Job shops that repair worn steel parts, or build up new features on them, want to lay metal from powder with a laser on pieces too heavy to move by hand. They need a metal deposition 3D printing cell: a robot arm that carries a powder and laser head, and a table that tilts and turns the work beneath it.

A specialist maker sells the cell through dealers. A dealer's fitter sets the arm in place with a fork truck. He must be able to change a motor or an end stop on site and find the axis zero again. The laser, powder feeder, chiller and control cabinet are supplied separately. The laser comes by a fibre of 0.4 mm core with a QBH plug. Fibre, powder, argon and water lines hang from an overhead balancer. The air carries metal dust and the work throws spatter.

The maker is a machine builder with its own foundry and machine shop. It has no bevel gear cutter.

| Need | Target or limit |
|---|---|
| Volume | 100 cells a year |
| Load on the arm's tool flange, head included | 16 kg |
| Tool flange | ISO 9409-1-50, seven M6 |
| Reach, upright axis to wrist centre | at least 1,450 mm |
| Swing of the arm | every direction, no blind sector |
| Load on the table | 400 kg, centred, centre of gravity up to 200 mm above its face |
| Table movement | tilt at least 80° each way; a full turn in one pass |
| Base discs to be held | 170 mm across, 15 mm thick |
| Laser spot at the work | adjustable from 1 to 2 mm |
| Repeatability at the nozzle | ±0.2 mm |
| Floor area of the standing parts | 1.2 x 2.1 m |
| Mass, complete | 1,300 kg |
| Forks of the truck | 100 x 45 mm |
| Supply; sockets at the arm's foot | 400 V three-phase; IP65 |

**Design reasoning**

**What the loads ask**

Two cases govern. The first is the table tilted on edge with its full load. The second is the arm stretched level with 16 kg on its flange. Dust and spatter mean that every gear room must be closed.

**An arm and a table on one block**

An arm hung from a frame, free to swing 1,450 mm to every side, needs posts 2.9 m apart, and the floor area allows 2.1 m. An arm on a column folds up inside that area. I choose links of 680 and 670 mm, with the shoulder 260 mm out from the upright axis. The table's middle lies 1,062 mm ahead of that axis.

Arm and table must keep their distance, so both stand on one concrete plinth, 940 x 1,830 x 125 mm. It weighs 0.94 x 1.83 x 0.125 x 2,300, about 500 kg. At twice the thickness the cell would pass 1,300 kg. Six bars grouted into the floor hold it down.

**The table: 400 kg on edge**

The turn drive has to fit under the table, which puts the face 250 mm above the tilt axis. The load then acts at 450 mm: 400 x 9.81 x 0.45 = 1,766 N m. Cradle and table add about 110 by estimate. A counterweight on an equal arm would bring another 400 kg and break the mass limit, so the drive carries it all.

A 9.5 N m motor on a 261 to 1 cycloidal reducer gives 2,480 N m before losses. The reducer is good for 1,930 at 8 rpm, and I rate the axis at 1,900. By estimate that leaves 1%, and nothing for starting the load, so it isn't shown to be enough. A full load may tilt no faster than 48°/s, and a load off centre must be lighter.

The turn axis has a 4.8 N m motor at 141 to 1, rated at 410 N m. Pedestal and cradle are cast iron: they stand low, where mass does no harm, and iron is stiffer than aluminium. The discs lie in a 2 mm recess of the build plate, under four steel straps.

**Shoulder and elbow**

Stretched level, with its centre on the beam, the tool asks 16 x 9.81 x 1.591 = 250 N m at the shoulder. The arm's own parts ask about 660 more by estimate. A 9.5 N m motor at 121 to 1 is rated at 970 N m at the joint. The elbow holds the tool at 0.911 m, 143 N m, plus the wrist; the axis is rated at 410.

This decides where the wrist motors go. Three motors of 3.4 kg at the wrist instead of behind the elbow would add about 90 N m at the shoulder, more than is left. They sit behind the elbow and drive through three nested tubes, 38, 26 and 15 mm across, with 2 mm between them.

**The wrist**

With the tool's centre on the beam, 241 mm from the wrist centre, A4 and A5 carry 16 x 9.81 x 0.241 = 38 N m. Their strain wave reducers are rated at 63. A6 has 25 N m, which just holds 16 kg at rest with its centre 159 mm off its axis.

Mitre gears turn the drive round the corners. We cannot cut them, so they are bought as lapped pairs and shimmed. Each tube plugs onto a hexagon, and the whole wrist comes off at one flange.

**More than a full turn at the foot**

A fixed stop always costs its own width, so the arm would have a blind sector. Here a pin under the column pushes a slider along a bar, onto one of two polyurethane buffers. The slider's travel lets the arm run to 186° each way.

Each buffer takes about 500 J by estimate. A run-in at full speed and full stretch may bring more, so a cast horn backs each buffer. Whether horn and pin bear that must still be worked out. The drum round the stop is two half shells. Pin, slider and buffers can be changed with the arm standing.

The upright axis has a hollow reducer, because the cables must pass through its middle. Its motor stands aside and drives through gears of 24 and 80 teeth, 122.5 to 1 in all.

**The head**

Collimator, moving lens and focus lens sit in dowelled blocks. Moving the -150 mm lens by 25 mm each way changes the spot from about 0.9 to 2.3 mm, an estimate still to be tested. Spatter meets a protective window first, and that pulls out in a drawer. Four set screws shift the nozzle by up to 1 mm until the powder meets the beam. Water cools the fibre plug, the collimator and focus blocks and the nozzle.

**How the pieces are made**

At 100 cells a year the big hollow pieces are sand castings, A356 aluminium for the arm. They have 1.5° of draft and mostly 2 to 3 mm of stock on machined faces. The foundry must bring the aluminium ones to T6. Floor plates, sheet brackets and sheet covers are cut by laser, shafts and their bearing housings are turned, and the head's blocks are milled from bar. Motors, reducers, bearings, belts, seals and lenses are bought.

**Cables and hoses**

The arm's harness has 880 mm between its clamps in the base and on the column. It lies in a loose turn on a smooth acetal floor inside the base, winds and unwinds there, then rises through the axis. Outside, it crosses shoulder and elbow in wide bows of conduit. Nothing electric passes through the wrist; the head's lines come from overhead. The earth brush has its own 70 mm² return cable, so that its current need not cross the turn bearing.

**Building and servicing it**

The floor plates are anchored to the plinth first. Column and base are joined, then bolted to their plate as one unit. Upper arm, forearm and wrist follow as units, then the positioner and the head. Each of the eight axes has a gauge with a sprung pin over a notch, so a fitter finds zero with a probe after changing a motor. Two covered windows give access to the rear belts.

The truck carries the arm by two pockets on the column. Loose on the forks, it could slide off when the truck brakes, so an M12 screw under each pocket presses the fork against the roof. A 45 mm fork leaves 15 mm below it, and the screw reaches 30. At 10 N m each screw presses with about 4 kN. With friction above and below, the two hold about 2.5 kN by estimate, over half the arm's weight. The fitter backs the screws out to let the forks in, and screws them home once the arm stands.

**Check against the brief**

- Tool load 16 kg: to be tested. By estimate the shoulder needs about 910 of its 970 N m at rest; starting torque must be worked out.
- Tool flange: met, ISO 9409-1-50-7-M6.
- Reach: met, 260 + 680 + 671 = 1,611 mm.
- Swing: met, ±185° in software; the cable's loose turn has yet to be tested over it.
- Table load: to be tested. The tilt drive needs about 1,880 of its 1,900 N m, at up to 48°/s. Starting the load comes on top; if the sum passes the drive's limits, it needs a larger reducer. On edge the load also bends the turn reducer's bearing with 400 x 9.81 x 0.364 = 1,428 N m, which its supplier must confirm.
- Table movement: met, tilt ±90°, turn ±190°.
- Discs: met cold, 170 mm in a recess of 170.4 mm. A stainless disc some 140 °C hotter than the plate fills it, so the recess must be widened to suit the measured heat.
- Spot: to be tested.
- Repeatability: missed by estimate, and to be tested. A6 alone loses about 0.14 mm each way at the work, by estimate, through mitre backlash and hexagon play. A usual arc minute of play in the A1 reducer adds 1,062 x 0.00029 / 2 = 0.15, which makes 0.29. No axis has an encoder on its output.
- Floor area: open until the buyer has answered about the cabin. Without it the cell takes 1,060 x 1,830 mm with the cable duct, which fits.
- Mass: open for the same reason; 1,099 kg by estimate, without the cabin.
- Forks: met, the arm's two pockets measure 120 x 60 mm inside and are clamped to the forks. Balance on the forks is to be worked out, then tested.
- Supply: met, 400 V motors. IP65: to be tested; lid and sockets lie on gaskets.
- Volume: suits these processes; not costed.
- Motor change on site: missed at shoulder, elbow and tilt, where arm or load would fall with the motor off. A4 to A6 need the head slung first, the turn axis a level table.
- End stops and zero on site: to be tried. Buffers unscrew with the joint swung clear, and every axis has its gauge.
- Dust and spatter: to be tested. Seals close the gear rooms; the head's plastic hoses need a guard, which isn't in the model yet.

Some weak spots stay open. A2 swung far forward alone would drive the forearm into the table; I set work zones in the controller against that, and nothing else prevents it. A4, A6 and the turn axis have only software limits. Before release the cabinet's supplier must confirm fail-safe monitoring of zones and limits, or stops must be added. The bows over shoulder and elbow bend both ways, which calls for highly flexible conduit and a bending test.

**What comes next**

Not yet in the model that follows, and all holding up its release:

1. Close the cell in a laser-tight cabin whose door switch stops beam and drives; ask the buyer whether it may exceed the floor area and the mass limit, which leaves it only 201 kg.
2. Give shoulder, elbow and tilt a lock each, because a motor taken off takes its brake along and arm or load would fall. Work out where each can grip the castings in any pose; the shoulder's must hold about 910 N m and the tilt's about 1,880.
3. Put encoders on the outputs of A1 and A6, the latter wired from overhead; test whether other axes need them.
4. Guard the head's plastic hoses against spatter, and widen the discs' recess once their heat has been measured.

design.py (build123d, millimetres) builds the pieces and their assembly, and ends with product, the parts list, where each made piece names the folder of its shop programs. Part 1 of 6:

FILE: design.py
"""Laser metal deposition cell: six-axis arm, powder head and tilt-turn table on one plinth."""
import math
from bisect import bisect
from collections import namedtuple
from functools import cache
from itertools import accumulate

from build123d import *


# ---------------------------------------------------------------- axes and pose
PLINTH_H, PLATE_T = 125, 25
SHOULDER_OUT, SHOULDER_UP = 260, 675
UPPER_L, FORE_L, FORE_UP, WRIST_L = 680, 670, 35, 158
BEAM_OUT = 83  # tool flange to the laser beam
A1, A2, A3 = 2.5, -135, 135
OVERTRAVEL = 1  # from the software's limit to the buffer
SWINGS = {axis: (low - OVERTRAVEL, high + OVERTRAVEL)
          for axis, low, high in (("A1", -185, 185), ("A2", -155, 35), ("A3", -130, 154), ("A5", -130, 130), ("tilt", -90, 90))}
POSITIONER_AT = (3, -1062)
TILT_UP, TURN_X = 450, 47  # tilt axis above the foot; turn axis along it

FOOT = Pos(0, 0, PLINTH_H + PLATE_T)
COLUMN = FOOT * Rot(0, 0, A1)
UPPER = COLUMN * Pos(0, -SHOULDER_OUT, SHOULDER_UP) * Rot(A2 + 90, 0, 0)  # z along the arm
FORE = UPPER * Pos(0, 0, UPPER_L) * Rot(A3 - 90, 0, 0)  # -y toward the wrist
WRIST = FORE * Pos(0, -FORE_L, FORE_UP) * Rot(90, 0, 0)  # z toward the tool
HEAD = WRIST * Pos(0, 0, WRIST_L + BEAM_OUT) * Rot(-90, 0, 0)  # z up the beam
PEDESTAL = FOOT * Pos(*POSITIONER_AT, 0)
CRADLE = PEDESTAL * Pos(0, 0, TILT_UP)
TABLE = CRADLE * Pos(TURN_X, 0, 0)

# ---------------------------------------------------------------- shop standards
DRAFT = math.tan(math.radians(1.5))
STOCK = 3  # on cast faces that are machined
LEAD = 0.5  # lead-in chamfer
RAMP, RAMP_L = 1.8, 2.5  # 20 degree lead-in of a bore that an O-ring enters: on its diameter, and its length
GLAND_W, GLAND_SUNK, FACE_GLAND = 2.65, 3.2, 1.5  # for an O-ring of 2: a groove's width, what it takes off the diameter, a face's recess
SLIP, SNUG = 0.04, 0.01  # off a spigot; on the seat of a bearing, and off that of a hub which comes off by hand
DOWEL_FLOAT = 1.5  # a dowel's slot is this much longer than wide
END_GAP = 0.2  # a shaft ends this far inside the hub that its end screw clamps
PITCH = {3: 0.5, 4: 0.7, 5: 0.8, 6: 1, 8: 1.25, 10: 1.5, 12: 1.75, 16: 2}
CLEAR = {3: 3.4, 4: 4.5, 5: 5.5, 6: 6.6, 8: 9, 10: 11, 12: 13.5, 16: 17.5}
TAP_DRILL = {3: 2.5, 4: 3.3, 5: 4.2, 6: 5, 8: 6.8, 10: 8.5, 12: 10.2, 16: 14}
CAP_HEAD = {3: (5.5, 2.5), 4: (7, 3), 5: (8.5, 4), 6: (10, 5), 8: (13, 6), 10: (16, 8), 12: (18, 10), 16: (24, 14)}
BUTTON_HEAD = {3: (5.7, 1.65, 2), 4: (7.6, 2.2, 2.5), 5: (9.5, 2.75, 3), 6: (10.5, 3.3, 4)}
WASHERS = {5: (10, 1), 6: (12, 1.6), 8: (16, 1.6), 10: (20, 2), 12: (24, 2.5)}  # captive, of the sizes of ISO 7089
SET_SCREW_L, SET_SCREW_AT = 5, 270  # degrees from the key
LIP_SQUEEZE, SEAL_GRIP = 1.6, 0.08  # on the diameter: of a large shaft seal's lip, and of a small seal's rim in a bore that turns
KEY, KEY_L, KEY_SUNK, KEY_ROOM = 3, 8, 1.8, 1.4  # DIN 6885 key of the wrist drives


# ---------------------------------------------------------------- places
WAYS = {"+X": (1, 0, 0), "-X": (-1, 0, 0), "+Y": (0, 1, 0), "-Y": (0, -1, 0), "+Z": (0, 0, 1), "-Z": (0, 0, -1)}


def spot(way, x=0, y=0, z=0, across=None):
    """A work plane at a point, looking out along way."""
    return Plane((x, y, z), WAYS[across or ("+Y" if "X" in way else "+X")], WAYS[way])


def beside(on, u, v, w=0):
    return Plane(on.from_local_coords((u, v, w)), on.x_dir, on.z_dir)


def behind(on, w=0):
    """The plane w along on's normal, looking the other way."""
    return Plane(on.from_local_coords((0, 0, w)), on.x_dir, -on.z_dir)


def polar(r, angle):
    return r * math.cos(math.radians(angle)), r * math.sin(math.radians(angle))


def ring(on, pcd, n):
    """Places on a bolt circle: n evenly spaced from half a step off x, or n a list of angles."""
    angles = [(k + 0.5) * 360 / n for k in range(n)] if isinstance(n, int) else n
    return [beside(on, *polar(pcd / 2, a)) for a in angles]


def grid(on, w, h=0):
    """The corners of a rectangle, or the ends of a line."""
    corners = [(-w / 2, -h / 2), (w / 2, -h / 2), (w / 2, h / 2), (-w / 2, h / 2)]
    return [beside(on, *c) for c in dict.fromkeys(corners)]


def radial(on, d, angle, w):
    """A place on a cylinder about on's normal, looking outward, with its x along the axis."""
    out = on.x_dir * polar(1, angle)[0] + on.y_dir * polar(1, angle)[1]
    return Plane(on.origin + on.z_dir * w + out * (d / 2), on.z_dir, out)


def tangential(on, angle, r, aside, w):
    """A place aside of the radius at angle, looking back at that radius, with its x along the axis."""
    out = radial(on, 2 * r, angle, w)
    side = on.z_dir.cross(out.z_dir) * aside
    return Plane(out.origin + side, on.z_dir, -side)


def lifted(spots, w):
    return [s.offset(w) for s in spots]


def seen(frame, spots):
    """Places of a sub-assembly in the frame that carries it."""
    return [Plane(frame * s.location) for s in spots]


# ---------------------------------------------------------------- sketches and plain bodies
def outline(points, r=0, on=Plane.XY):
    """A polygon with its corners rounded."""
    face = Face(Wire.make_polygon([(*p, 0) for p in points]))
    return on * (face.fillet_2d(r, face.vertices()) if r else face)


def rect(u0, u1, v0, v1):
    return [(u0, v0), (u1, v0), (u1, v1), (u0, v1)]


def hull(circles, on=Plane.XY):
    """The band round circles (u, v, r) that are listed anticlockwise; one of negative radius presses on it from outside."""
    if len(circles) == 1:
        return beside(on, *circles[0][:2]) * Face(Wire.make_circle(circles[0][2]))
    pairs = list(zip(circles, circles[1:] + circles[:1]))
    normals = [math.atan2(b[1] - a[1], b[0] - a[0]) - math.acos((a[2] - b[2]) / math.dist(a[:2], b[:2])) for a, b in pairs]
    at = lambda c, t: (c[0] + c[2] * math.cos(t), c[1] + c[2] * math.sin(t))
    edges = []
    for (a, b), t, following in zip(pairs, normals, normals[1:] + normals[:1]):
        middle = t + (following - t) % math.tau / 2 - math.pi * (b[2] < 0)
        edges += [Edge.make_line(at(a, t), at(b, t)), Edge.make_three_point_arc(at(b, t), at(b, middle), at(b, following))]
    return on * Face(Wire(edges))


def block(x0, x1, y0, y1, z0, z1):
    return Solid.make_box(x1 - x0, y1 - y0, z1 - z0, Plane((x0, y0, z0)))


def rod(d, w0, w1, on=Plane.XY):
    return Solid.make_cylinder(d / 2, w1 - w0, on.offset(w0))


def prism(face, way):
    return Solid.extrude(face, way)


def stack(faces, ruled=True):
    return Solid.make_loft([f.outer_wire() for f in faces], ruled)


def half_section(points):
    """The section of a round piece, from points (diameter, z) or (diameter, z, fillet radius)."""
    face = Face(Wire.make_polygon([(d / 2, 0, z) for d, z, *_ in dict.fromkeys(points)]))
    for d, z, r in (p for p in points if len(p) == 3):
        face = face.fillet_2d(r, [face.vertices().sort_by_distance((d / 2, 0, z))[0]])
    return face


def barrel(points, on=Plane.XY):
    """A solid of revolution about on's normal through (diameter, height); its ends are closed."""
    return on * Solid.revolve(half_section([(0, points[0][1]), *points, (0, points[-1][1])]), 360, Axis.Z)


def crowned(points, on=Plane.XY):
    """A barrel that lies in the parting: its ends are crowned for draft."""
    (d0, w0), (d1, w1) = points[0], points[-1]
    return barrel([(0, w0 - DRAFT * d0 / 2), *points, (0, w1 + DRAFT * d1 / 2)], on)


def ridged(points, on=Plane.XY, pull="+Y"):
    """The same with a ridge across each end."""
    (d0, w0), (d1, w1), r = points[0], points[-1], max(points)[0] / 2 + 1
    low, high, fall = w0 - DRAFT * d0 / 2, w1 + DRAFT * d1 / 2, DRAFT * r
    side = Plane(on.origin, WAYS[pull], Vector(WAYS[pull]).cross(on.z_dir))
    roofs = outline([(0, low), (r, low + fall), (r, high - fall), (0, high), (-r, high - fall), (-r, low + fall)], 0, side.offset(-r))
    return barrel([(d0, low - 1), *points, (d1, high + 1)], on) & prism(roofs, side.z_dir * 2 * r)


def boss(on, corners, r, *heights):
    """A cast boss drawn from the parting on: corners grown by r at its tallest end, and by the draft toward the parting."""
    tallest = max(map(abs, heights))
    levels = sorted({0, *heights})
    return stack([hull([(*c, r + DRAFT * (tallest - abs(h))) for c in corners], on.offset(h)) for h in levels])


def blended(solid, r, *bosses):
    """Adds the bosses, each with a fillet round its root."""
    for added in bosses:
        joined = solid + added
        solid = joined.solid().fillet(r, new_edges(solid, added, combined=joined))
    return solid


def hexagon(flats, on=Plane.XY):
    return outline([polar(flats / math.sqrt(3), 60 * k) for k in range(6)], 0, on)


# ---------------------------------------------------------------- turned profiles
Profile = namedtuple("Profile", "outside inside threads", defaults=(None, ()))  # threads: (d, pitch, z0, z1, male)


def steps(z, *lengths, edge=LEAD, bore=False):
    """Points (diameter, z) from z through (diameter, up to z) or cones (diameter, up to z, diameter there), edges broken."""
    points = []
    for d, end, *cone in lengths:
        points += [(d, z), (cone[0] if cone else d, end)]
        z = end
    points = list(dict.fromkeys(points))
    side = -1 if bore else 1
    around = [(points[0][0] - side * 9, points[0][1]), *points, (points[-1][0] - side * 9, points[-1][1])]
    broken = []
    for before, (d, z), after in zip(around, points, around[2:]):
        if edge and d and before[1] == z and after[0] == d and side * (d - before[0]) > 3 * edge:
            broken += [(d - 2 * side * edge, z), (d, z + edge)]
        elif edge and d and after[1] == z and before[0] == d and side * (d - after[0]) > 3 * edge:
            broken += [(d, z - edge), (d - 2 * side * edge, z)]
        else:
            broken.append((d, z))
    return broken


def bores(z, *lengths, edge=LEAD):
    return steps(z, *lengths, edge=edge, bore=True)


def grooved(inside, d, z0, z1):
    """The points of a bore with a sharp-edged groove of diameter d."""
    k = sum(z < z0 for _, z in inside)
    bore = inside[k][0]
    return [*inside[:k], (bore, z0), (d, z0), (d, z1), (bore, z1), *inside[k:]]


def gland(d, z):
    """The steps of a spigot for a bore of d, up to and through the groove of an O-ring at z."""
    return (d - SLIP, z - GLAND_W / 2), (d - GLAND_SUNK, z + GLAND_W / 2)


def section_of(profile):
    inside = profile.inside or [(0, profile.outside[0][1]), (0, profile.outside[-1][1])]
    while len(inside) > 2 and inside[0][0] == inside[1][0] == 0 and inside[2][0] == 0:
        inside = inside[:1] + inside[2:]
    return half_section(profile.outside + inside[::-1])


# ---------------------------------------------------------------- machined features
Cut = namedtuple("Cut", "kind name spots d depth above hollow pitch", defaults=(0, 0, 0))


def seat(name, on, d, depth, hollow=0, above=0):
    """A finished bore with a lead-in; hollow is what is already open."""
    return Cut("seat", name, [on], d, depth, above, hollow)


def ring_seat(name, on, d, depth, hollow=0):
    """The same with a ramp for an O-ring."""
    return Cut("ring seat", name, [on], d, depth, 0, hollow)


def pocket(name, spots, d, depth, above=0, hollow=0):
    """The room swept by a circle of diameter d between the spots."""
    return Cut("pocket", name, spots, d, depth, above, hollow)


def hole_and_slot(dowels, d, depth):
    """What goes onto two dowels: a reamed hole for the first, and for the second a slot along the line between them."""
    first, second = (behind(s) for s in dowels)
    along = Plane(second.origin, second.origin - first.origin, second.z_dir)
    return [reams("dowel", [first], d, depth), pocket("dowel slot", grid(along, DOWEL_FLOAT), d, depth)]


def broken_edge(on, corners, r=0):
    """A chamfer round the face on, whose outline runs at r round the corners."""
    return Cut("edge", "outer edge", [beside(on, *c) for c in corners], 2 * r, LEAD)


def facing(name, spots, d, above=2 * STOCK, hollow=0):
    return pocket(name, spots, d, 0, above, hollow)


def side_milled(name, on, length, below, above, d=21):
    """A seat that is cut with the side of a mill, which stands along its x."""
    return facing(name, grid(Plane(on.from_local_coords((-below, 0, d / 2)), on.y_dir, on.x_dir), length), d, below + above)


def sinks(name, spots, d, above):
    """Counterbores and spot faces, down to the spots."""
    return Cut("sink", name, spots, d, 0, above)


def holes(name, spots, d, depth, above=0):
    return Cut("hole", name, spots, d, depth, above)


def reams(name, spots, d, depth):
    return Cut("ream", name, spots, d, depth)


def taps(name, spots, d, depth, through=False, pitch=0, above=0):
    return Cut("through tap" if through else "tap", name, spots, d, depth, above, 0, pitch or PITCH[d])


def grease_ports(spots, above, depth):
    """Seat, thread and way of M10x1 plugs; every gear room has an inlet and an outlet."""
    return [sinks("plug seats", spots, 18, above), taps("plugs", spots, 10, 9, pitch=1), holes("grease ways", spots, 5.5, depth)]


def tap_drill(cut):
    return TAP_DRILL[cut.d] if PITCH.get(cut.d) == cut.pitch else cut.d - cut.pitch


def keyway(bore, z0, z1, w=KEY, room=KEY_ROOM):
    return Cut("keyway", "keyway", [spot("+Z", z=z1)], w, z1 - z0, hollow=bore / 2 + room)


def keyseat(d, z, w=KEY, length=KEY_L, depth=KEY_SUNK):
    return pocket("key seat", grid(radial(Plane.XY, d, 0, z), length - w), w, depth, above=0.1)


def anticlockwise(points):
    area = sum(a[0] * b[1] - a[1] * b[0] for a, b in zip(points, points[1:] + points[:1]))
    return points[::-1] if area < -1e-6 else points


def corners_of(cut):
    """A pocket's corners in its own plane."""
    return anticlockwise([tuple(cut.spots[0].to_local_coords(s.origin))[:2] for s in cut.spots])


def cutters(cut):
    """What a feature takes away."""
    on, d, depth, above = cut.spots[0], cut.d, cut.depth, cut.above
    if cut.kind == "pocket":
        return [prism(hull([(*c, d / 2) for c in corners_of(cut)], on.offset(-depth)), on.z_dir * (depth + above))]
    if cut.kind == "keyway":
        return [on * block(0, cut.hollow, -d / 2, d / 2, -depth, 0)]
    if cut.kind == "socket":
        return [prism(hexagon(d, on), on.z_dir * -depth)]
    if cut.kind == "flats":
        return [rod(cut.hollow, -depth, 0, on) - prism(hexagon(d, on), on.z_dir * -depth)]
    if cut.kind in ("seat", "lead-in"):
        shape = [(d, -depth), (d, -LEAD), (d + 2 * LEAD, 0), (d + 2 * LEAD, above)]
    elif cut.kind == "ring seat":
        shape = [(d, -depth), (d, -RAMP_L), (d + RAMP, 0), (d + RAMP, above)]
    elif cut.kind == "notch":
        shape = [(0, -depth - 0.3 * d), (d, -depth), (d, (d - cut.hollow) / 2), (cut.hollow, 0), (cut.hollow, above)]
    elif cut.kind == "ream":
        shape = [(0, -depth - 0.3 * d), (d, -depth), (d, above)]
    elif cut.kind == "tap":
        core, end = tap_drill(cut), -depth - 2 * cut.pitch
        shape = [(0, end - 0.3 * core), (core, end), (core, -depth), (d, -depth), (d, above)]
    else:
        shape = [(d, -depth), (d, above)]
    return [barrel(shape, s) for s in cut.spots]


def machine(cuts):
    """Cuts the features from the piece that is being built."""
    drilled = [c for c in cuts if c.kind in ("hole", "ream", "tap", "through tap", "notch")]
    for batch in ([c for c in cuts if c not in drilled and c.kind != "edge"], drilled):
        if batch:
            add([tool for cut in batch for tool in cutters(cut)], mode=Mode.SUBTRACT)
    for cut in (c for c in cuts if c.kind == "edge"):
        chamfer(faces().sort_by(cut.spots[0].location.z_axis)[-1].outer_wire().edges(), cut.depth)


def turned(profile, cuts=()):
    with BuildPart() as piece:
        revolve(section_of(profile), Axis.Z)
        machine(cuts)
    return piece.part


def plate(face, t, cuts=()):
    with BuildPart() as piece:
        extrude(face, amount=t, dir=(0, 0, 1))
        machine(cuts)
    return piece.part


def milled(size, cuts):
    with BuildPart() as piece:
        extrude(outline(rect(*size[:4]), 0, Plane.XY.offset(size[4])), amount=size[5] - size[4])
        machine(cuts)
    return piece.part


def sleeve(bore, d, z0, z1, edge=0):
    return turned(Profile(steps(z0, (d, z1), edge=edge), bores(z0, (bore, z1), edge=0)))


# ---------------------------------------------------------------- sculpted bodies
def section(x, y0, y1, z0, z1, n, mid, slope):
    """The outline across X at x: y0 to y1 wide at height mid, z0 to z1 high; n (above, below) is 2 for an ellipse, 6 nearly square."""
    y, half, edges = (y0 + y1) / 2, (y1 - y0) / 2, []
    for high, power in zip((z1 - mid, z0 - mid), n):
        lean = min(slope * abs(high), 0.6 * half)
        turns = [k * math.pi / 400 for k in range(401)]
        rise = [abs(math.sin(t)) ** (2 / power) if 0 < k < 400 else 0 for k, t in enumerate(turns)]
        wide = [math.copysign(abs(math.cos(t)) ** (2 / power), math.cos(t)) for t in turns]
        fine = [complex(y + (half - lean * r) * w, mid + high * r) for w, r in zip(wide, rise)]
        run = [0, *accumulate(abs(b - a) for a, b in zip(fine, fine[1:]))]
        marks = [(bisect(run, s := run[-1] * k / 12) - 1, s) for k in range(1, 12)]
        points = [fine[0], *(fine[i] + (fine[i + 1] - fine[i]) * ((s - run[i]) / (run[i + 1] - run[i])) for i, s in marks), fine[-1]]
        ways = [Vector(0, -lean, way * high).normalized() * (run[-1] / 12) for way in (1, -1)]
        edges.append(Edge.make_spline([(x, p.real, p.imag) for p in points], ways, parameters=list(range(13)), scale=False))
    return Wire(edges)


def even(rows, count):
    """Rows at even steps, on curves that pass through the given ones and never overshoot them."""
    flat = [(*r[:5], *r[5], r[6]) for r in rows]
    gaps = [math.hypot(b[0] - a[0], max(abs(v - u) for u, v in zip(a[1:5], b[1:5]))) for a, b in zip(flat, flat[1:])]
    rates = [[(v - u) / h for u, v in zip(a, b)] for a, b, h in zip(flat, flat[1:], gaps)]
    slopes = [rates[0], *([2 * p * q / (p + q) if p * q > 0 else 0 for p, q in zip(a, b)] for a, b in zip(rates, rates[1:])), rates[-1]]
    out = []
    for i in range(count):
        s, k = i * sum(gaps) / (count - 1), 0
        while k < len(gaps) - 1 and s > gaps[k]:
            s, k = s - gaps[k], k + 1
        t, h = s / gaps[k], gaps[k]
        r = [(1 + 2 * t) * (1 - t) ** 2 * a + t * (1 - t) ** 2 * h * p + t * t * (3 - 2 * t) * b + t * t * (t - 1) * h * q
             for a, b, p, q in zip(flat[k], flat[k + 1], slopes[k], slopes[k + 1])]
        out.append((*r[:5], (r[5], r[6]), r[7]))
    return out


def body(rows, at, count=24):
    """A smooth solid along at's X through rows (x, y0, y1, z0, z1, n, mid), drafted from mid."""
    return Solid.make_loft([at * section(*r, 1.5 * DRAFT) for r in even(rows, count)])


# ================================================================ bought parts
@cache
def make_screw(d, length, button=False):
    """ISO 4762 cap screw, or ISO 7380 button head."""
    if button:
        across, high, key = BUTTON_HEAD[d]
        head = [(across, 0), (across, 0.15 * high), (0.9 * across, 0.4 * high), (1.25 * key, high)]
    else:
        (across, key), high = CAP_HEAD[d], d
        head = [(across, 0), (across, 0.9 * d), (across - 0.2 * d, d)]
    with BuildPart() as screw:
        revolve(half_section([(0, -length), (0.85 * d, -length), (d, 0.075 * d - length), (d, 0), *head, (0, high)]), Axis.Z)
        extrude(hexagon(key, Plane.XY.offset(high)), amount=0.55 * high, dir=(0, 0, -1), mode=Mode.SUBTRACT)
    return screw.part


@cache
def make_washer_screw(d, length):
    """A cap screw with a captive washer, which bears on z = 0."""
    across, t = WASHERS[d]
    with BuildPart() as screw:
        add(Pos(0, 0, t) * make_screw(d, length))
        add(rod(across, 0, t))
    return screw.part


@cache
def make_set_screw(length=SET_SCREW_L):
    """ISO 4026 M4."""
    return turned(Profile(steps(-length, (4, 0), edge=0.4)), [Cut("socket", "socket", [Plane.XY], 2, 2)])


def set_screw_taps(d, bore, *heights):
    """Square to the key, through a hub of diameter d."""
    return taps("set screws", [radial(Plane.XY, d, SET_SCREW_AT, z) for z in heights], 4, (d - bore) / 2 + 1, through=True)


@cache
def make_large_washer(d):
    """ISO 7093."""
    return sleeve(d + 0.3, 3 * d, 0, 1)


CIRCLIP_GROOVE, CIRCLIP_SLOT = 23.9, 1.3


def make_circlip():
    """DIN 471 25 x 1.2, sprung into its groove."""
    r, hanging = CIRCLIP_GROOVE / 2, (Align.CENTER, Align.MAX)
    with BuildPart() as clip:
        with BuildSketch():
            with Locations((0, 0.6)):
                Circle(r + 2.4)
            Rectangle(12.2, 20, align=hanging)
            Circle(r + 4.4, mode=Mode.INTERSECT)
            Circle(r, mode=Mode.SUBTRACT)
            Rectangle(4.2, 20, align=hanging, mode=Mode.SUBTRACT)
            with Locations((-4.1, -13.8), (4.1, -13.8)):
                Circle(1, mode=Mode.SUBTRACT)
        extrude(amount=1.2)
    return clip.part


SNAP_GROOVE, SNAP_SLOT, SNAP_WIDE, SNAP_T = 38.2, 1.6, 2.3, 1.5


def make_snap_ring():
    """Bore snap ring SB 37, without lugs, sprung into its groove."""
    with BuildPart() as snap:
        with BuildSketch():
            Circle(SNAP_GROOVE / 2)
            Circle(SNAP_GROOVE / 2 - SNAP_WIDE, mode=Mode.SUBTRACT)
            Rectangle(6, SNAP_GROOVE, align=(Align.CENTER, Align.MAX), mode=Mode.SUBTRACT)
        extrude(amount=SNAP_T)
    return snap.part


@cache
def make_grommet(hole, bore, wall, rim):
    return turned(Profile(steps(-wall - 2, (rim, -wall), (hole, 0), (rim, 2), edge=0.8), bores(-wall - 2, (bore, 2))))


def make_nut(d, flats, high):
    """ISO 4032."""
    corners, edge = 1.16 * flats, 0.05 * flats
    with BuildPart() as nut:
        extrude(hexagon(flats), amount=high)
        revolve(half_section([(d, 0), (flats, 0), (corners, edge), (corners, high - edge), (flats, high), (d, high)]), Axis.Z, mode=Mode.INTERSECT)
    return nut.part


SERRATED_T = 0.7


@cache
def make_serrated_washer():
    """DIN 6798 A 6.4; under an earth lug it bites through the paint."""
    with BuildPart() as washer:
        with BuildSketch():
            Circle(5.5)
            Circle(3.2, mode=Mode.SUBTRACT)
            with PolarLocations(5.5, 12):
                Rectangle(2, 0.6, mode=Mode.SUBTRACT)
        extrude(amount=SERRATED_T)
    return washer.part


@cache
def make_dowel(d, length):
    return turned(Profile(steps(0, (d, length))))


@cache
def make_key(w=KEY, length=KEY_L):
    return plate(hull([((w - length) / 2, 0, w / 2), ((length - w) / 2, 0, w / 2)]), w)


BEARINGS = {"6001": (12, 28, 8), "6901": (12, 24, 6), "6804": (20, 32, 7), "6805": (25, 37, 7), "6807": (35, 47, 7), "6816": (80, 100, 10)}


@cache
def make_bearing_ring(size, outer):
    bore, d, w = BEARINGS[size]
    race = bore + 0.35 * (d - bore)
    return sleeve(race + 0.1, d, 0, w, 0.3) if outer else turned(Profile(steps(0, (race, w), edge=0), bores(0, (bore, w), edge=0.3)))


@cache
def make_lip_seal(shaft, d, w):
    wall, edge = min(4, 0.3 * (d - shaft)), shaft - min(LIP_SQUEEZE, 0.04 * shaft)
    with BuildPart() as seal:
        lip = [(d - wall, 0), (d - wall, w - 2), (shaft + wall, w - 2), (shaft + wall, 1), (edge, 1), (edge, 2.5), (shaft + 1.5, w)]
        revolve(half_section([(d, w), (d, 0), *lip]), Axis.Z)
    return seal.part


@cache
def make_o_ring(bore, cord):
    with BuildPart() as o_ring:
        Torus((bore + cord) / 2, cord / 2)
    return o_ring.part


PLUG_THREAD = 7  # under its sealing ring


@cache
def make_oil_plug():
    return turned(Profile(steps(-PLUG_THREAD, (10, 0), (13.5, 1), (14, 4))), [Cut("socket", "socket", [spot("+Z", z=4)], 5, 5)])


# End stops: polyurethane pads that are squeezed against a seat of metal
Pad = namedtuple("Pad", "name d high stud stud_l")
LARGE_BUFFER, BUFFER, SMALL_BUFFER = Pad("Large buffer", 50, 50, 10, 12), Pad("Buffer", 40, 20, 10, 12), Pad("Small buffer", 25, 8, 6, 8)


@cache
def make_buffer(b):
    return turned(Profile(steps(-b.stud_l, (b.stud, 0), (b.d, b.high))))


def buffer_taps(b, seats):
    return taps("buffers", seats, b.stud, b.stud_l + 2 * PITCH[b.stud])


# Saddle clamps for corrugated conduit: the conduit runs along y
Clamp = namedtuple("Clamp", "bore high span wide foot")
LEAD_CLAMP, CABLE_CLAMP, LOOM_CLAMP = Clamp(11, 10, 32, 16, 6), Clamp(14.5, 12, 34, 16, 6), Clamp(24, 20, 52, 24, 6)
CLAMP, CHAIN_CLAMP = Clamp(31, 20, 52, 24, 6), Clamp(47, 30, 72, 30, 6)


@cache
def make_clamp(c):
    with BuildPart() as clamp:
        extrude(outline(rect(-c.span / 2 - 7, c.span / 2 + 7, -c.wide / 2, c.wide / 2), 4), amount=c.foot)
        with BuildSketch(Plane.XZ):
            with Locations((0, c.high)):
                Circle(c.bore / 2 + 4)
            Rectangle(c.bore + 8, c.high, align=(Align.CENTER, Align.MIN))
        extrude(amount=c.wide / 2, both=True)
        machine([holes("conduit", [spot("+Y", 0, c.wide / 2, c.high)], c.bore, c.wide),
                 holes("screws", grid(spot("+Z", z=c.foot), c.span), CLEAR[6], c.foot)])
    return clamp.part


# Servo motors: the flange's face on z = 0
Motor = namedtuple("Motor", "name square spigot pilot pcd screw flange shaft reach key length sold_as grams")
LARGE = Motor("Large motor", 130, 110, 6, 145, 8, 12, 22, 36, 6, 228, "3 kW 9.5 N m 3000 rpm rated, 4500 at most, 5.8 A", 11000)
MEDIUM = Motor("Medium motor", 130, 110, 6, 145, 8, 12, 22, 36, 6, 175, "1.5 kW 4.8 N m 3000 rpm rated, 4500 at most, 3.5 A", 7800)
SMALL = Motor("Wrist motor", 80, 70, 3, 90, 6, 10, 14, 40, 5, 150, "0.7 kW 2.2 N m 3000 rpm rated, 6000 at most, 1.8 A", 3400)
SHAFT_SHOULDER = 4
RING_RECESS = 1.6  # round a large spigot, for an O-ring of 2


def motor_rooms(m):
    """Diameter and ends of stator, brake and resolver."""
    return {"stator": (0.74 * m.square, 72 - m.length, -24), "brake": (0.64 * m.square, 44 - m.length, 68 - m.length),
            "resolver": (0.4 * m.square, 18 - m.length, 34 - m.length)}


def motor_sockets(m):
    """Mouths of the power and the resolver socket."""
    if m is SMALL:
        return [spot("-Z", x, 0, -m.length - 4) for x in (-15, 15)]
    way, x, y = ("-X", -32, 20) if m is LARGE else ("+Y", 0, 19)  # angled, or straight
    return [spot(way, x, m.square / 2 + y, z - m.length) for z in (86, 52)]


@cache
def make_motor_housing(m):
    half, back = m.square / 2, 38 - m.length
    with BuildPart() as housing:
        extrude(outline(rect(-half, half, -half, half), 0.1 * m.square), amount=back, dir=(0, 0, 1))
        with BuildSketch(Plane.XY.offset(-m.flange)):  # flutes that clear the screws
            with GridLocations(m.square, m.square, 2, 2):
                RectangleRounded(0.38 * m.square, 0.38 * m.square, m.screw + 1)
        extrude(amount=back, mode=Mode.SUBTRACT)
        with BuildSketch(Plane.XY.offset(-26), Plane.XY.offset(back + 30)):  # seams of the end shields
            Rectangle(m.square + 2, m.square + 2)
            Rectangle(m.square - 3, m.square - 3, mode=Mode.SUBTRACT)
        extrude(amount=2, mode=Mode.SUBTRACT)
        add(barrel([(m.spigot - SLIP, 0), *steps(0, (m.spigot - SLIP, m.pilot))[2:], (m.spigot - 16, m.pilot), (m.spigot - 16, 2)]))
        add(barrel([(0.72 * m.square, 12 - m.length), (0.8 * m.square, 17 - m.length), (0.84 * m.square, back)]))
        if m is not SMALL:
            add(barrel(steps(-m.length, (30, 14 - m.length), edge=2)))  # cap of the release shaft
        if m is MEDIUM:
            add(barrel(steps(-10, (16, 16), edge=2), radial(Plane.XY, 0.8 * m.square, 180, 27 - m.length)))  # its breather
        for mouth in motor_sockets(m):
            add(rod(17 if m is SMALL else 23, -20, 0, mouth))
            if m is LARGE:
                add(block(-13, 13, half - 2, half + 33, mouth.origin.Z - 13, mouth.origin.Z + 13))
        add([rod(*room) for room in motor_rooms(m).values()], mode=Mode.SUBTRACT)
        add(rod(m.shaft + 3.1, 17.8 - m.length, 4), mode=Mode.SUBTRACT)
        machine([holes("screws", ring(Plane.XY, m.pcd, 4), CLEAR[m.screw], m.flange)])
    return housing.part


@cache
def make_motor_rotor(m):
    d, z0, z1 = motor_rooms(m)["stator"]
    shaft = steps(18 - m.length, (m.shaft + 3, z0 + 0.2), (0.58 * d, z1 - 0.2), (m.shaft + 3, SHAFT_SHOULDER), (m.shaft, m.reach))
    with BuildPart() as rotor:
        revolve(section_of(Profile(shaft)), Axis.Z)
        key = hull([(10, 0, m.key / 2), (m.reach - 5, 0, m.key / 2)], radial(Plane.XY, m.shaft - 4, 0, 0))
        extrude(key, amount=2 + 0.4 * m.key, dir=(1, 0, 0))
    return rotor.part


@cache
def make_motor_part(m, part):
    d, z0, z1 = motor_rooms(m)[part]
    return sleeve(0.58 * d + 1.2 if part == "stator" else m.shaft + 3.8, d, z0, z1, 2)


def motor_seat(name, on, m, depth, hollow):
    """A cored seat is bored from behind, in one set-up with that of its reducer."""
    label, mouth = f"{name} motor spigot", on.offset(-RING_RECESS)
    spigot = [seat(label, mouth, m.spigot, depth - RING_RECESS)]
    if hollow:
        spigot = [Cut("line bore", label, [behind(on, -depth)], m.spigot, depth + 1, hollow=hollow), Cut("lead-in", label, [mouth], m.spigot, LEAD)]
    return [pocket(f"{name} motor O-ring", [on], m.spigot + 5.4, RING_RECESS, hollow=hollow), *spigot,
            taps(f"{name} motor screws", ring(on, m.pcd, 4), m.screw, 16)]


# Cycloidal reducers: the case seats on z = 0, the carrier's output face looks along +z. Sizes
Cycloid = namedtuple("Cycloid", "body back flange flange_t front carrier out pcd n screw out_pcd out_n out_screw bore motor")
HOLLOW = Cycloid(212, 14, 250, 20, 52, 180, 58, 232, 8, 10, 140, 8, 12, 88, None)
HEAVY = Cycloid(184, 28, 220, 22, 40, 150, 44, 202, 12, 8, 112, 12, 12, 35.2, 55)
TILTING = Cycloid(202, 50, 238, 22, 40, 168, 44, 220, 16, 8, 130, 12, 12, 35.2, 77)
LIGHT = Cycloid(132, 24, 162, 16, 32, 108, 36, 148, 12, 6, 80, 8, 10, 35.2, 50)
THROUGH_BOLTED = (HEAVY, TILTING)  # bolts pass through the carrier, and the case is tapped
CENTRE_GEAR, CENTRE_GEAR_OUT, CENTRE_GEAR_PCD = 87, 24, 76  # the hollow reducer's input
CASE_RING = -6  # an O-ring of 3 lies in the case's spigot
CARRIER_PLUG = spot("+Z", z=LIGHT.out)  # the light reducer's grease inlet
LIGHT_SCREWS = ring(spot("+Z", z=LIGHT.flange_t), LIGHT.pcd, LIGHT.n)


def carrier_bolts(r):
    return ring(spot("-Z", z=-14), r.out_pcd, r.out_n)


def main_bearing_places(r):
    return [spot("+Z", z=z) for z in (4 - r.back, r.front - 21)]


@cache
def make_cycloid_case(r):
    first, second = (s.origin.Z for s in main_bearing_places(r))
    free, race = r.carrier + 0.8, r.carrier + 18
    groove = [(r.body - SLIP, CASE_RING - 2), (r.body - 4.8, CASE_RING + 2)]
    outside = steps(-r.back, *groove, (r.body - SLIP, 0), (r.flange, r.flange_t), (r.body, r.front), edge=0.3)
    retainer = [(CENTRE_GEAR - 2.9, 1.7 - r.back)] if r is HOLLOW else []
    inside = bores(-r.back, *retainer, (free, first), (race, first + 12), (free, second), (race, second + 12), (free, r.front - 7),
                   (r.carrier + 14, r.front), edge=0)
    bolts = ring(spot("+Z", z=r.flange_t), r.pcd, r.n)
    return turned(Profile(outside, inside), [holes("bolts", bolts, r.screw if r in THROUGH_BOLTED else CLEAR[r.screw], r.flange_t)])


@cache
def make_cycloid_carrier(r):
    inside = bores(2 - r.back, (r.bore, r.out)) if r is HOLLOW else bores(2 - r.back, (r.bore, 10.3), (0, r.out))
    bolts = ring(spot("+Z", z=r.out), r.out_pcd, r.out_n)
    cuts = [holes("threads", bolts, r.out_screw, 22)] + [holes("grease inlet", [CARRIER_PLUG], 10, r.out)] * (r is LIGHT)
    if r in THROUGH_BOLTED:
        cuts = [holes("bolts", bolts, CLEAR[r.out_screw], r.out + r.back), sinks("heads", carrier_bolts(r), 20, r.back)]
    return turned(Profile(steps(2 - r.back, (r.carrier - SLIP, r.out)), inside), cuts)


@cache
def make_cycloid_input(r):
    if r is HOLLOW:
        threads = holes("threads", ring(spot("-Z", z=-CENTRE_GEAR_OUT), CENTRE_GEAR_PCD, 6), 5, 12)
        outside = steps(-CENTRE_GEAR_OUT, (CENTRE_GEAR - SLIP, -0.1 - r.back), (CENTRE_GEAR - 3, 1.8 - r.back), (r.bore - 0.2, 40), edge=0)
        return turned(Profile(outside, bores(-CENTRE_GEAR_OUT, (64, 40))), [threads])
    start, end = 6 - r.motor, LARGE.reach - r.motor + 0.3
    profile = Profile(steps(start, (r.bore - 3.2, start + 3, r.bore - 0.2), (r.bore - 0.2, 10)), bores(start, (LARGE.shaft, end), (0, 10)))
    return turned(profile, [keyway(LARGE.shaft, start, end, LARGE.key, 2.8)])


@cache
def make_main_bearing(r):
    return sleeve(r.carrier + 0.06, r.carrier + 18, 0, 12, 1)


# Strain wave reducers with crossed rollers: the output face on z = 0, looking along +z. Sizes
Wave = namedtuple("Wave", "body flange front rear length out pcd screw out_pcd out_n out_screw bore")
WAVE4 = Wave(90, 115, 12, 21, 48, 76, 102, 5, 60, 8, 5, 35)
WAVE5 = Wave(90, 110, 15, 23, 31, 72, 100, 4, 42, 8, 5, 20)
WAVE6 = Wave(70, 90, 10, 18, 43, 56, 80, 4, 46, 8, 4, 20)
WAVE4_INPUT, WAVE4_INPUT_PCD = 54, 36


def make_wave_housing(w):
    outside = steps(-w.length, (w.body - SLIP, -w.rear), (w.flange, -w.front), (w.body - SLIP, -4))
    inside = bores(-w.length, (w.bore + 0.1, -18.2), (w.out + 0.1, -4), edge=0)
    return turned(Profile(outside, inside), [holes("screws", ring(spot("+Z", z=-w.front), w.pcd, 8), CLEAR[w.screw], w.rear - w.front)])


def make_wave_output(w):
    inside = bores(-18, (w.bore + 4, -13.8), (w.bore + 0.8, 0)) if w is WAVE4 else bores(-18, (w.bore + 0.8, -7.8), (0, 0))
    return turned(Profile(steps(-18, (w.out - SLIP, 0)), inside), [holes("threads", ring(Plane.XY, w.out_pcd, w.out_n), w.out_screw, 11)])


def make_a4_reducer_input():
    outside = steps(-WAVE4_INPUT, (42 - SLIP, -WAVE4.length - 0.2), (WAVE4.bore, -18.1), (WAVE4.bore + 3, -14), (WAVE4.bore, -1))
    threads = holes("threads", ring(spot("-Z", z=-WAVE4_INPUT), WAVE4_INPUT_PCD, 6), 3, 5.5)
    return turned(Profile(outside, bores(-WAVE4_INPUT, (29, -1))), [threads])


def make_wave_input(w, shoulder, end, key_at):
    """A solid input with a keyed and tapped end of 10."""
    outside = steps(-end, (10 - SNUG, -shoulder), (w.bore + 2, -w.length - 0.2), (w.bore, -8), edge=0.3)
    return turned(Profile(outside), [keyseat(10, -key_at), holes("thread", [spot("-Z", z=-end)], 4, 11)])


# ---------------------------------------------------------------- teeth
MODULE, BACKLASH, MITRE_BACKLASH = 2, 0.12, 0.02  # off each tooth
SHIM = 0.5  # behind a mitre gear; picked to set its backlash


def half_tooth(teeth, r, backlash=BACKLASH):
    """Half the angle that an involute tooth spans at radius r."""
    pitch, pressure = MODULE * teeth / 2, math.radians(20)
    roll = math.acos(min(1, pitch * math.cos(pressure) / r))
    return (math.pi * MODULE / 2 - backlash) / (2 * pitch) + math.tan(pressure) - pressure - math.tan(roll) + roll


def spur_outline(teeth, on):
    pitch = MODULE * teeth / 2
    root, tip = pitch - 1.25 * MODULE, pitch + MODULE
    start = max(root, pitch * math.cos(math.radians(20)))
    radii = [start + (tip - start) * k / 2 for k in range(3)]
    edges = []
    for k in range(teeth):
        at = lambda r, side, n=k: polar(r, 360 * n / teeth + side * math.degrees(half_tooth(teeth, r)))
        edges += [Edge.make_three_point_arc(*(at(r, side) for r in radii)) for side in (-1, 1)]
        edges += [Edge.make_line(at(tip, -1), at(tip, 1)), Edge.make_line(at(root, 1), at(root, -1, k + 1))]
        edges += [Edge.make_line(at(root, side), at(start, side)) for side in (-1, 1) if start > root]
    return on * Face(Wire(edges))


# Stock mitre gears: the cone's apex at the origin, the hub toward +z. Sizes
Mitre = namedtuple("Mitre", "teeth front web back hub")
BIG_MITRE, SMALL_MITRE = Mitre(28, 22, 38, 42, 17), Mitre(16, 12, 20, 24, 17)
MITRE_SCREW = radial(Plane.XY, 52, SET_SCREW_AT, 34.5)


@cache
def make_mitre(g, bore, pinion=False):
    """A pinion has a tooth over its keyway, a wheel a gap."""
    r, lean = MODULE * g.teeth / 2, math.sqrt(0.5)
    tip, heel = (r + MODULE * lean, r - MODULE * lean), (r - 1.6 * MODULE * lean, r + 1.6 * MODULE * lean)
    hub, back = max(g.hub, bore + 3.8), g.back - SHIM * (bore == 10)
    blank = [(2 * tip[0] * g.front / tip[1], g.front), (2 * tip[0], tip[1]), (2 * heel[0], heel[1]), (2 * heel[0], g.web),
             (hub + 6, g.web), (hub + 6, g.back - 1), (hub, g.back - 1), (hub, back)]
    inside = bores(g.front, (24 - SNUG, 30), (bore, back), edge=0.3) if bore > 10 else bores(g.front, (bore, back), edge=0.3)
    virtual, cone = g.teeth / lean, r / lean  # the spur gear of the back cone
    flank = [(cone + h * MODULE, math.pi / virtual - half_tooth(virtual, cone + h * MODULE, MITRE_BACKLASH)) for h in (-1.25, -0.6, 0, 0.6, 1.4)]
    gap = [(q * math.cos(t) - cone, side * q * math.sin(t)) for side in (-1, 1) for q, t in flank[::side]]
    near, far = ([(k * (r + h * lean), k * v, k * (r - h * lean)) for h, v in gap] for k in (0.55, 1.05))
    sides = [near, far, *([near[k - 1], near[k], far[k], far[k - 1]] for k in range(len(gap)))]
    cutter = Solid(Shell([Face(Wire.make_polygon(side)) for side in sides]))
    with BuildPart() as gear:
        revolve(section_of(Profile(blank, inside)), Axis.Z)
        with PolarLocations(0, g.teeth, start_angle=180 / g.teeth * pinion):
            add(cutter, mode=Mode.SUBTRACT)
        machine([keyway(bore, g.front, g.back)] + [holes("set screw", [MITRE_SCREW], 4, 17)] * (bore > 10))
    return gear.part


# HTD 5M belts and pulleys
BELT_PITCH, BELT_W, BELT_BACK, BELT_LAND = 5, 9, 1.2, 0.57
GROOVE_R, GROOVE_DEPTH, GROOVE_FLANK, TIP_R, PULLEY_FACE = 1.6, 2.2, 6, 0.48, 11  # each flank opens by so many degrees


def pitch_radius(teeth):
    return teeth * BELT_PITCH / math.tau


def pulley_diameter(teeth):
    return round(2 * (pitch_radius(teeth) - BELT_LAND), 2)


@cache
def make_belt(teeth, *wheels):
    """Round wheels (x, y, pitch radius), the first of them at the origin."""
    line, back = hull(list(wheels)).outer_wire(), hull([(x, y, r + BELT_BACK) for x, y, r in wheels])
    flat, start = lambda v: complex(v.X, v.Y), line.param_at_point((-wheels[0][2], 0, 0))
    inward, flanks = 1 / flat(line % start), ((-1.35, 0), (-0.7, 1.9), (0.7, 1.9), (1.35, 0))
    places = [(start + k / teeth) % 1 for k in range(teeth)]
    toothing = [flat(line @ u) + flat(line % u) * (ahead + inward * (BELT_LAND + deep)) for u in places for ahead, deep in flanks]
    with BuildPart() as belt:
        extrude(Face(back.outer_wire(), [Wire.make_polygon([(p.real, p.imag, 0) for p in toothing])]).moved(Pos(0, 0, -BELT_W / 2)),
                amount=BELT_W, dir=(0, 0, 1))
    return belt.part


Pulley = namedtuple("Pulley", "teeth profile cuts")  # the teeth stand on z = 0, over one flange


def pulley(teeth, hub, inside, cuts):
    """hub: (start, (diameter, up to z), ...) below the flange."""
    d = pulley_diameter(teeth)
    return Pulley(teeth, Profile(steps(*hub, (round(d + 5), 0), (d, PULLEY_FACE), edge=0.3), inside), cuts)


def groove_side(teeth):
    """One side of the groove on +x, as complex points: where it leaves the rim, the tip's centre, the flank's two ends, the root's centre."""
    r, flank = pulley_diameter(teeth) / 2, complex(*polar(1, GROOVE_FLANK))
    root = complex(r - GROOVE_DEPTH + GROOVE_R)
    aside = (root / flank).imag + GROOVE_R + TIP_R
    tip = complex(math.sqrt((r - TIP_R) ** 2 - aside ** 2), aside) * flank
    return tip * r / (r - TIP_R), tip, tip - 1j * flank * TIP_R, root + 1j * flank * GROOVE_R, root


def toothed(p):
    rim, _, top, foot, root = ((v.real, v.imag) for v in groove_side(p.teeth))
    with BuildPart() as wheel:
        revolve(section_of(p.profile), Axis.Z)
        with BuildSketch(mode=Mode.PRIVATE) as groove:
            with BuildLine():
                RadiusArc(rim, top, TIP_R)
                Line(top, foot)
                Line(rim, (rim[0] + 1, rim[1]))
                mirror(about=Plane.XZ)
                ThreePointArc(foot, (root[0] - GROOVE_R, 0), (foot[0], -foot[1]))
                Line((rim[0] + 1, rim[1]), (rim[0] + 1, -rim[1]))
            make_face()
        with BuildSketch():
            with PolarLocations(0, p.teeth):
                add(groove.sketch)
        extrude(amount=PULLEY_FACE, mode=Mode.SUBTRACT)
        machine(p.cuts)
    return wheel.part


# ================================================================ mastering
# Each axis has a gauge on one link and a notch on the next. A probe in the gauge's mouth pushes the sprung pin onto that link, and
# reads deepest over the notch: at A2 -90, A3 90 and the others 0. Let go, the pin stands 2 clear
GAUGE_REACH = 15  # from the gauge's seat to the face with the notch
GAUGE_FOOT, GAUGE_TOP, PIN_GUIDE, SPRING_SEAT = -8, 16, 3.5, 1
GAUGE_SPRING = {"wire": 0.4, "outer": 5, "active_coils": 5, "free_length": 12, "fitted_length": 9, "ends": "closed"}
GAUGE = Profile(steps(GAUGE_FOOT, (8, -2.5), (6.2, 0), (14, 8), (11, GAUGE_TOP)), threads=[(8, 1.25, GAUGE_FOOT, -2.5, True)])
GAUGE_CUTS = [Cut("flats", "spanner flats", [spot("+Z", z=GAUGE_TOP)], 10, 8, hollow=12),
              sinks("spring room", [spot("+Z", z=SPRING_SEAT)], 6, GAUGE_TOP - SPRING_SEAT),
              reams("pin guide", [spot("+Z", z=SPRING_SEAT)], PIN_GUIDE, SPRING_SEAT - GAUGE_FOOT + 0.5)]
PIN_HEAD, PIN_GROOVE, PIN_CLIP_T = SPRING_SEAT + GAUGE_SPRING["fitted_length"], 2.3, 0.6
GAUGE_PIN = Profile(steps(2 - GAUGE_REACH, (0.6, 4.5 - GAUGE_REACH, PIN_GUIDE - SLIP), (PIN_GUIDE - SLIP, GAUGE_FOOT - PIN_CLIP_T - 0.05),
                          (PIN_GROOVE, GAUGE_FOOT), (PIN_GUIDE - SLIP, PIN_HEAD), (5.8, PIN_HEAD + 1.7), (5.8, PIN_HEAD + 2, 5.2), edge=0))


def notch(on):
    return Cut("notch", "zero notch", [on], 2, 3, above=0.5, hollow=6)


def gauge_tap(on, wall):
    return taps("gauge", [on], 8, wall, through=True)


def make_zero_gauge():
    return turned(GAUGE, GAUGE_CUTS)


def make_gauge_pin():
    return turned(GAUGE_PIN)


def make_gauge_spring():
    return sleeve(GAUGE_SPRING["outer"] - 2 * GAUGE_SPRING["wire"], GAUGE_SPRING["outer"], 0, GAUGE_SPRING["fitted_length"])


def make_gauge_clip():
    """DIN 6799 2.3."""
    with BuildPart() as clip:
        with BuildSketch():
            Circle(3)
            Circle(PIN_GROOVE / 2, mode=Mode.SUBTRACT)
            Polygon((0, -0.85), (3, -1.4), (3, 1.4), (0, 0.85), align=None, mode=Mode.SUBTRACT)
        extrude(amount=PIN_CLIP_T)
    return clip.part


# Every holder is dowelled, so that the zero survives a knock or a refit. This one serves tilt and turn
DOWEL_PLAY = 0.01  # in the piece that comes off
HELD_GAUGE = radial(Plane.XY, 0, 90, 12)
GAUGE_HOLDER = (-21, 21, 2 - GAUGE_REACH, 0, 0, 19)
GAUGE_HOLDER_SCREWS, GAUGE_HOLDER_DOWELS = (grid(spot("+Z", y=GAUGE_HOLDER[2] / 2), span) for span in (32, 18))
GAUGE_HOLDER_CUTS = [gauge_tap(HELD_GAUGE, GAUGE_REACH - 2), reams("dowels", [behind(s) for s in GAUGE_HOLDER_DOWELS], 3 + DOWEL_PLAY, 6),
                     holes("screws", lifted(GAUGE_HOLDER_SCREWS, GAUGE_HOLDER[5]), CLEAR[4], GAUGE_HOLDER[5])]


def holder_of(gauge):
    return gauge.location * HELD_GAUGE.location.inverse()


def holder_holes(gauge):
    return [taps("gauge holder", seen(holder_of(gauge), GAUGE_HOLDER_SCREWS), 4, 8),
            reams("holder dowels", seen(holder_of(gauge), GAUGE_HOLDER_DOWELS), 3, 6)]


def make_gauge_holder():
    return milled(GAUGE_HOLDER, GAUGE_HOLDER_CUTS)


# ================================================================ plinth and floor plates
PLINTH = (-500, 440, -1410, 420)
ARM_PLATE, POSITIONER_PLATE, PLATE_R = (-290, 290, -290, 320), (-280, 286, -294, 296), 6
ARM_ANCHORS = grid(spot("+Z", 0, 15), 516, 546)
POSITIONER_ANCHORS = grid(spot("+Z", 3, 1), 520, 540)

STUD_OUT = 52
ARM_EARTH, POSITIONER_EARTH, EARTH_LUG_T = spot("+Z", 150, 300), spot("+Z", -266, -150), 1
FOOT_PCD, FOOT_SEAT = 430, 32
FOOT_PAIRS = [[a - 9, a + 9] for a in (-90, 30, 150)]
FOOT_BOLTS = ring(Plane.XY, FOOT_PCD, sum(FOOT_PAIRS, []))
FOOT_DOWELS = ring(Plane.XY, FOOT_PCD, [30, 150])
PEDESTAL_BOLTS, PEDESTAL_SEAT = grid(Plane.XY, 432, 460), 24
DUCT_W, DUCT_H, DUCT_L, DUCT_WALL = 120, 40, 1830, 3
DUCT = Pos(PLINTH[0] - DUCT_W / 2, PLINTH[2], DUCT_H / 2)
DUCT_SCREWS = [spot("-X", DUCT_W / 2 - DUCT_WALL, y) for y in (400, 1600)]
DUCT_SCREW_HOLE = 8  # under a washer; it takes up the scatter of the plinth's cast-in sockets
DUCT_INLETS = [spot("+Z", x, y, DUCT_H / 2) for x, y in ((-20, 290), (20, 390), (-36, 230))]
DUCT_CUTS = [holes("screws", DUCT_SCREWS, DUCT_SCREW_HOLE, DUCT_WALL), holes("cable inlets", DUCT_INLETS, 32, DUCT_WALL),
             holes("driver access", lifted(DUCT_SCREWS, DUCT_W - DUCT_WALL), 16, DUCT_WALL)]
STUDS = lifted(seen(FOOT, ARM_ANCHORS) + seen(PEDESTAL, POSITIONER_ANCHORS), -PLATE_T)
EARTHS = seen(FOOT, [ARM_EARTH]) + seen(PEDESTAL, [POSITIONER_EARTH])
DUCT_SOCKETS = lifted(seen(DUCT, DUCT_SCREWS), -DUCT_WALL)
# The plinth is bedded in grout, over six starter bars of the building's floor that are grouted into these sockets
FLOOR_SOCKETS = [spot("-Z", x, y) for x in (PLINTH[0] + 100, PLINTH[1] - 100) for y in (PLINTH[2] + 100, sum(PLINTH[2:]) / 2, PLINTH[3] - 100)]


def make_plinth():
    with BuildPart() as plinth:
        extrude(outline(rect(*PLINTH), 8), amount=PLINTH_H)
        fillet(plinth.edges().group_by(Axis.Z)[-1], 6)
        add([rod(16, 0, STUD_OUT, s) for s in STUDS])
        machine([holes("sockets", DUCT_SOCKETS, 6, 20), holes("floor sockets", FLOOR_SOCKETS, 40, 100)])
    return plinth.part


def make_floor_duct():
    with BuildPart() as duct:
        with BuildSketch(Plane.XZ):
            RectangleRounded(DUCT_W, DUCT_H, DUCT_WALL + 1)
            RectangleRounded(DUCT_W - 2 * DUCT_WALL, DUCT_H - 2 * DUCT_WALL, 1, mode=Mode.SUBTRACT)
        extrude(amount=-DUCT_L)
        machine(DUCT_CUTS)
    return duct.part


def plate_edge(x0, x1, y0, y1):
    return broken_edge(spot("+Z", z=PLATE_T), rect(x0 + PLATE_R, x1 - PLATE_R, y0 + PLATE_R, y1 - PLATE_R), PLATE_R)


ARM_PLATE_CUTS = [plate_edge(*ARM_PLATE), holes("anchors", lifted(ARM_ANCHORS, PLATE_T), 18, PLATE_T),
                  taps("foot bolts", lifted(FOOT_BOLTS, PLATE_T), 16, PLATE_T, through=True),
                  reams("dowels", lifted(FOOT_DOWELS, PLATE_T), 12, 15), taps("earth stud", [ARM_EARTH.offset(PLATE_T)], 6, 14)]
POSITIONER_PLATE_CUTS = [plate_edge(*POSITIONER_PLATE), holes("anchors", lifted(POSITIONER_ANCHORS, PLATE_T), 18, PLATE_T),
                         taps("foot bolts", lifted(PEDESTAL_BOLTS, PLATE_T), 16, PLATE_T, through=True),
                         taps("earth stud", [POSITIONER_EARTH.offset(PLATE_T)], 6, 14)]


def make_arm_plate():
    return plate(outline(rect(*ARM_PLATE), PLATE_R), PLATE_T, ARM_PLATE_CUTS)


def make_positioner_plate():
    return plate(outline(rect(*POSITIONER_PLATE), PLATE_R), PLATE_T, POSITIONER_PLATE_CUTS)


# ================================================================ base and A1
FOOT_D, FOOT_H = 472, 38
DRUM_D, DRUM_T, DRUM_Z, DRUM_GAP, DRUM_NOTCH = 398, 3, (50, 397), 36, 232  # the gap: degrees to each side of the tunnel
DRUM_RIM = 78
A1_SEAT = spot("-Z", z=378)
A1_OUT = behind(A1_SEAT, HOLLOW.out)
BASE_ROOF = 24  # under the carrier
A1_CARRIER_BOLTS = ring(behind(A1_OUT, -BASE_ROOF), HOLLOW.out_pcd, HOLLOW.out_n)
BOX_SEAT = spot("+Y", 0, 205, 135, across="-X")
BOX_W, BOX_H, BOX_DEPTH, BOX_FLOOR, BOX_WALL = 200, 170, 130, 8, 9
BOX_SCREWS = grid(Plane.XY, 150, 120)
BOX_INLET = beside(Plane.XY, 42, 0)
BOX_EARTH = spot("+Z", 45, -55)  # this earth screw bonds box and base
DRUM_SCREWS = {half: [radial(Plane.XY, DRUM_D, a, (DRUM_Z[0] + DRUM_RIM) / 2) for a in angles]
               for half, angles in (("Front drum", (-170, -120, -60, -10)), ("Rear drum", (10, 47, 133, 170)))}
# A1 swings more than a turn, so its stop trails: a steel pin under the column pushes a slider along a bar, squarely onto one of two
# buffers. Each takes some 500 J in 26 of squeeze; then the slider's sleeve lands on the horn that backs it
STOP_PIN_R, STOP_PIN_D, STOP_PIN_END = 148, 28, 352
SLIDER_T, SLIDER_TOP, SLEEVE_L, SLEEVE_W, SLIDER_PLAY = 24, 376, 72, 44, 0.3
BAR_Y, BAR_Z, BAR_D, BAR_L, TENON = 142, 261, 30, 244, 20
SLIDER_THROW = polar(STOP_PIN_R, SWINGS["A1"][1] - 180)[1] + (STOP_PIN_D + SLIDER_T) / 2
HORN_X = SLIDER_THROW + SLIDER_T / 2 + LARGE_BUFFER.high
A1_BUFFERS, HORN_FACES = ([spot(way, side * HORN_X, 135, z) for way, side in (("+X", -1), ("-X", 1))] for z in (321, 291))
STOP_BAR_AT = spot("+X", 0, BAR_Y, BAR_Z)
BAR_SCREWS = [radial(Plane.XY, TENON - SLIP, 0, side * (BAR_L / 2 - 9)) for side in (-1, 1)]
SLIDER_FLOOR = spot("+Z", 0, BAR_Y, BAR_Z - SLEEVE_W / 2 - SLIDER_PLAY, across="+Y")  # it keeps the slider upright
HORN, HORN_TOP = [(103, 84), (120, 80), (133, 100), (126, 135), (103, 153)], 348
HORN_WEB, HORN_FOOT = [(62, 80), (90, 48), (131, 99), (104, 104)], [(130, 92), (150, 106), (126, 135)]
HORN_ROOM = [(60, 60), (84, 56), (117, 100), (112, 128), (92, 146), (60, 146)]
A1_NOTCH = spot("+Z", 122, 130, 394)
POST_FOOT = spot("+Z", A1_NOTCH.origin.X, A1_NOTCH.origin.Y, HORN_TOP - 2)
POST_H = A1_NOTCH.origin.Z - POST_FOOT.origin.Z
NOTCH_POST, NOTCH_POST_CUTS = Profile(steps(-14, (8.04, 0), (12, POST_H))), [notch(spot("+Z", z=POST_H))]
A1_DRAIN, A1_SUMP = spot("+X", 105, 0, 308), 100
# The harness's A1 loop is laid and inspected through a hand hole behind the front drum. It is clamped to a smooth floor
HAND_HOLE, HAND_HOLE_W, HAND_HOLE_H, HAND_HOLE_R = spot("-Y", 0, -155, 163), 130, 150, 25
LOOP_FLOOR_D, LOOP_FLOOR_T, LOOP_FLOOR_PCD, LOOP_R = 288, 10, 272, 100
LOOP_FLOOR_AT = spot("+Z", z=5)
LOOP_FLOOR_SCREWS = ring(spot("-Z"), LOOP_FLOOR_PCD, [90, 210, 330])
LOOP_FLOOR_LUGS = seen(LOOP_FLOOR_AT.location, lifted(LOOP_FLOOR_SCREWS, -LOOP_FLOOR_T))
FLOOR_CLAMP = Plane(Rot(0, 0, 205) * Pos(LOOP_R, 0, LOOP_FLOOR_T))
LOOP_FLOOR_CUTS = [taps("clamp", grid(FLOOR_CLAMP, LOOM_CLAMP.span), 6, LOOP_FLOOR_T, through=True),
                   holes("screws", LOOP_FLOOR_SCREWS, CLEAR[5], LOOP_FLOOR_T)]
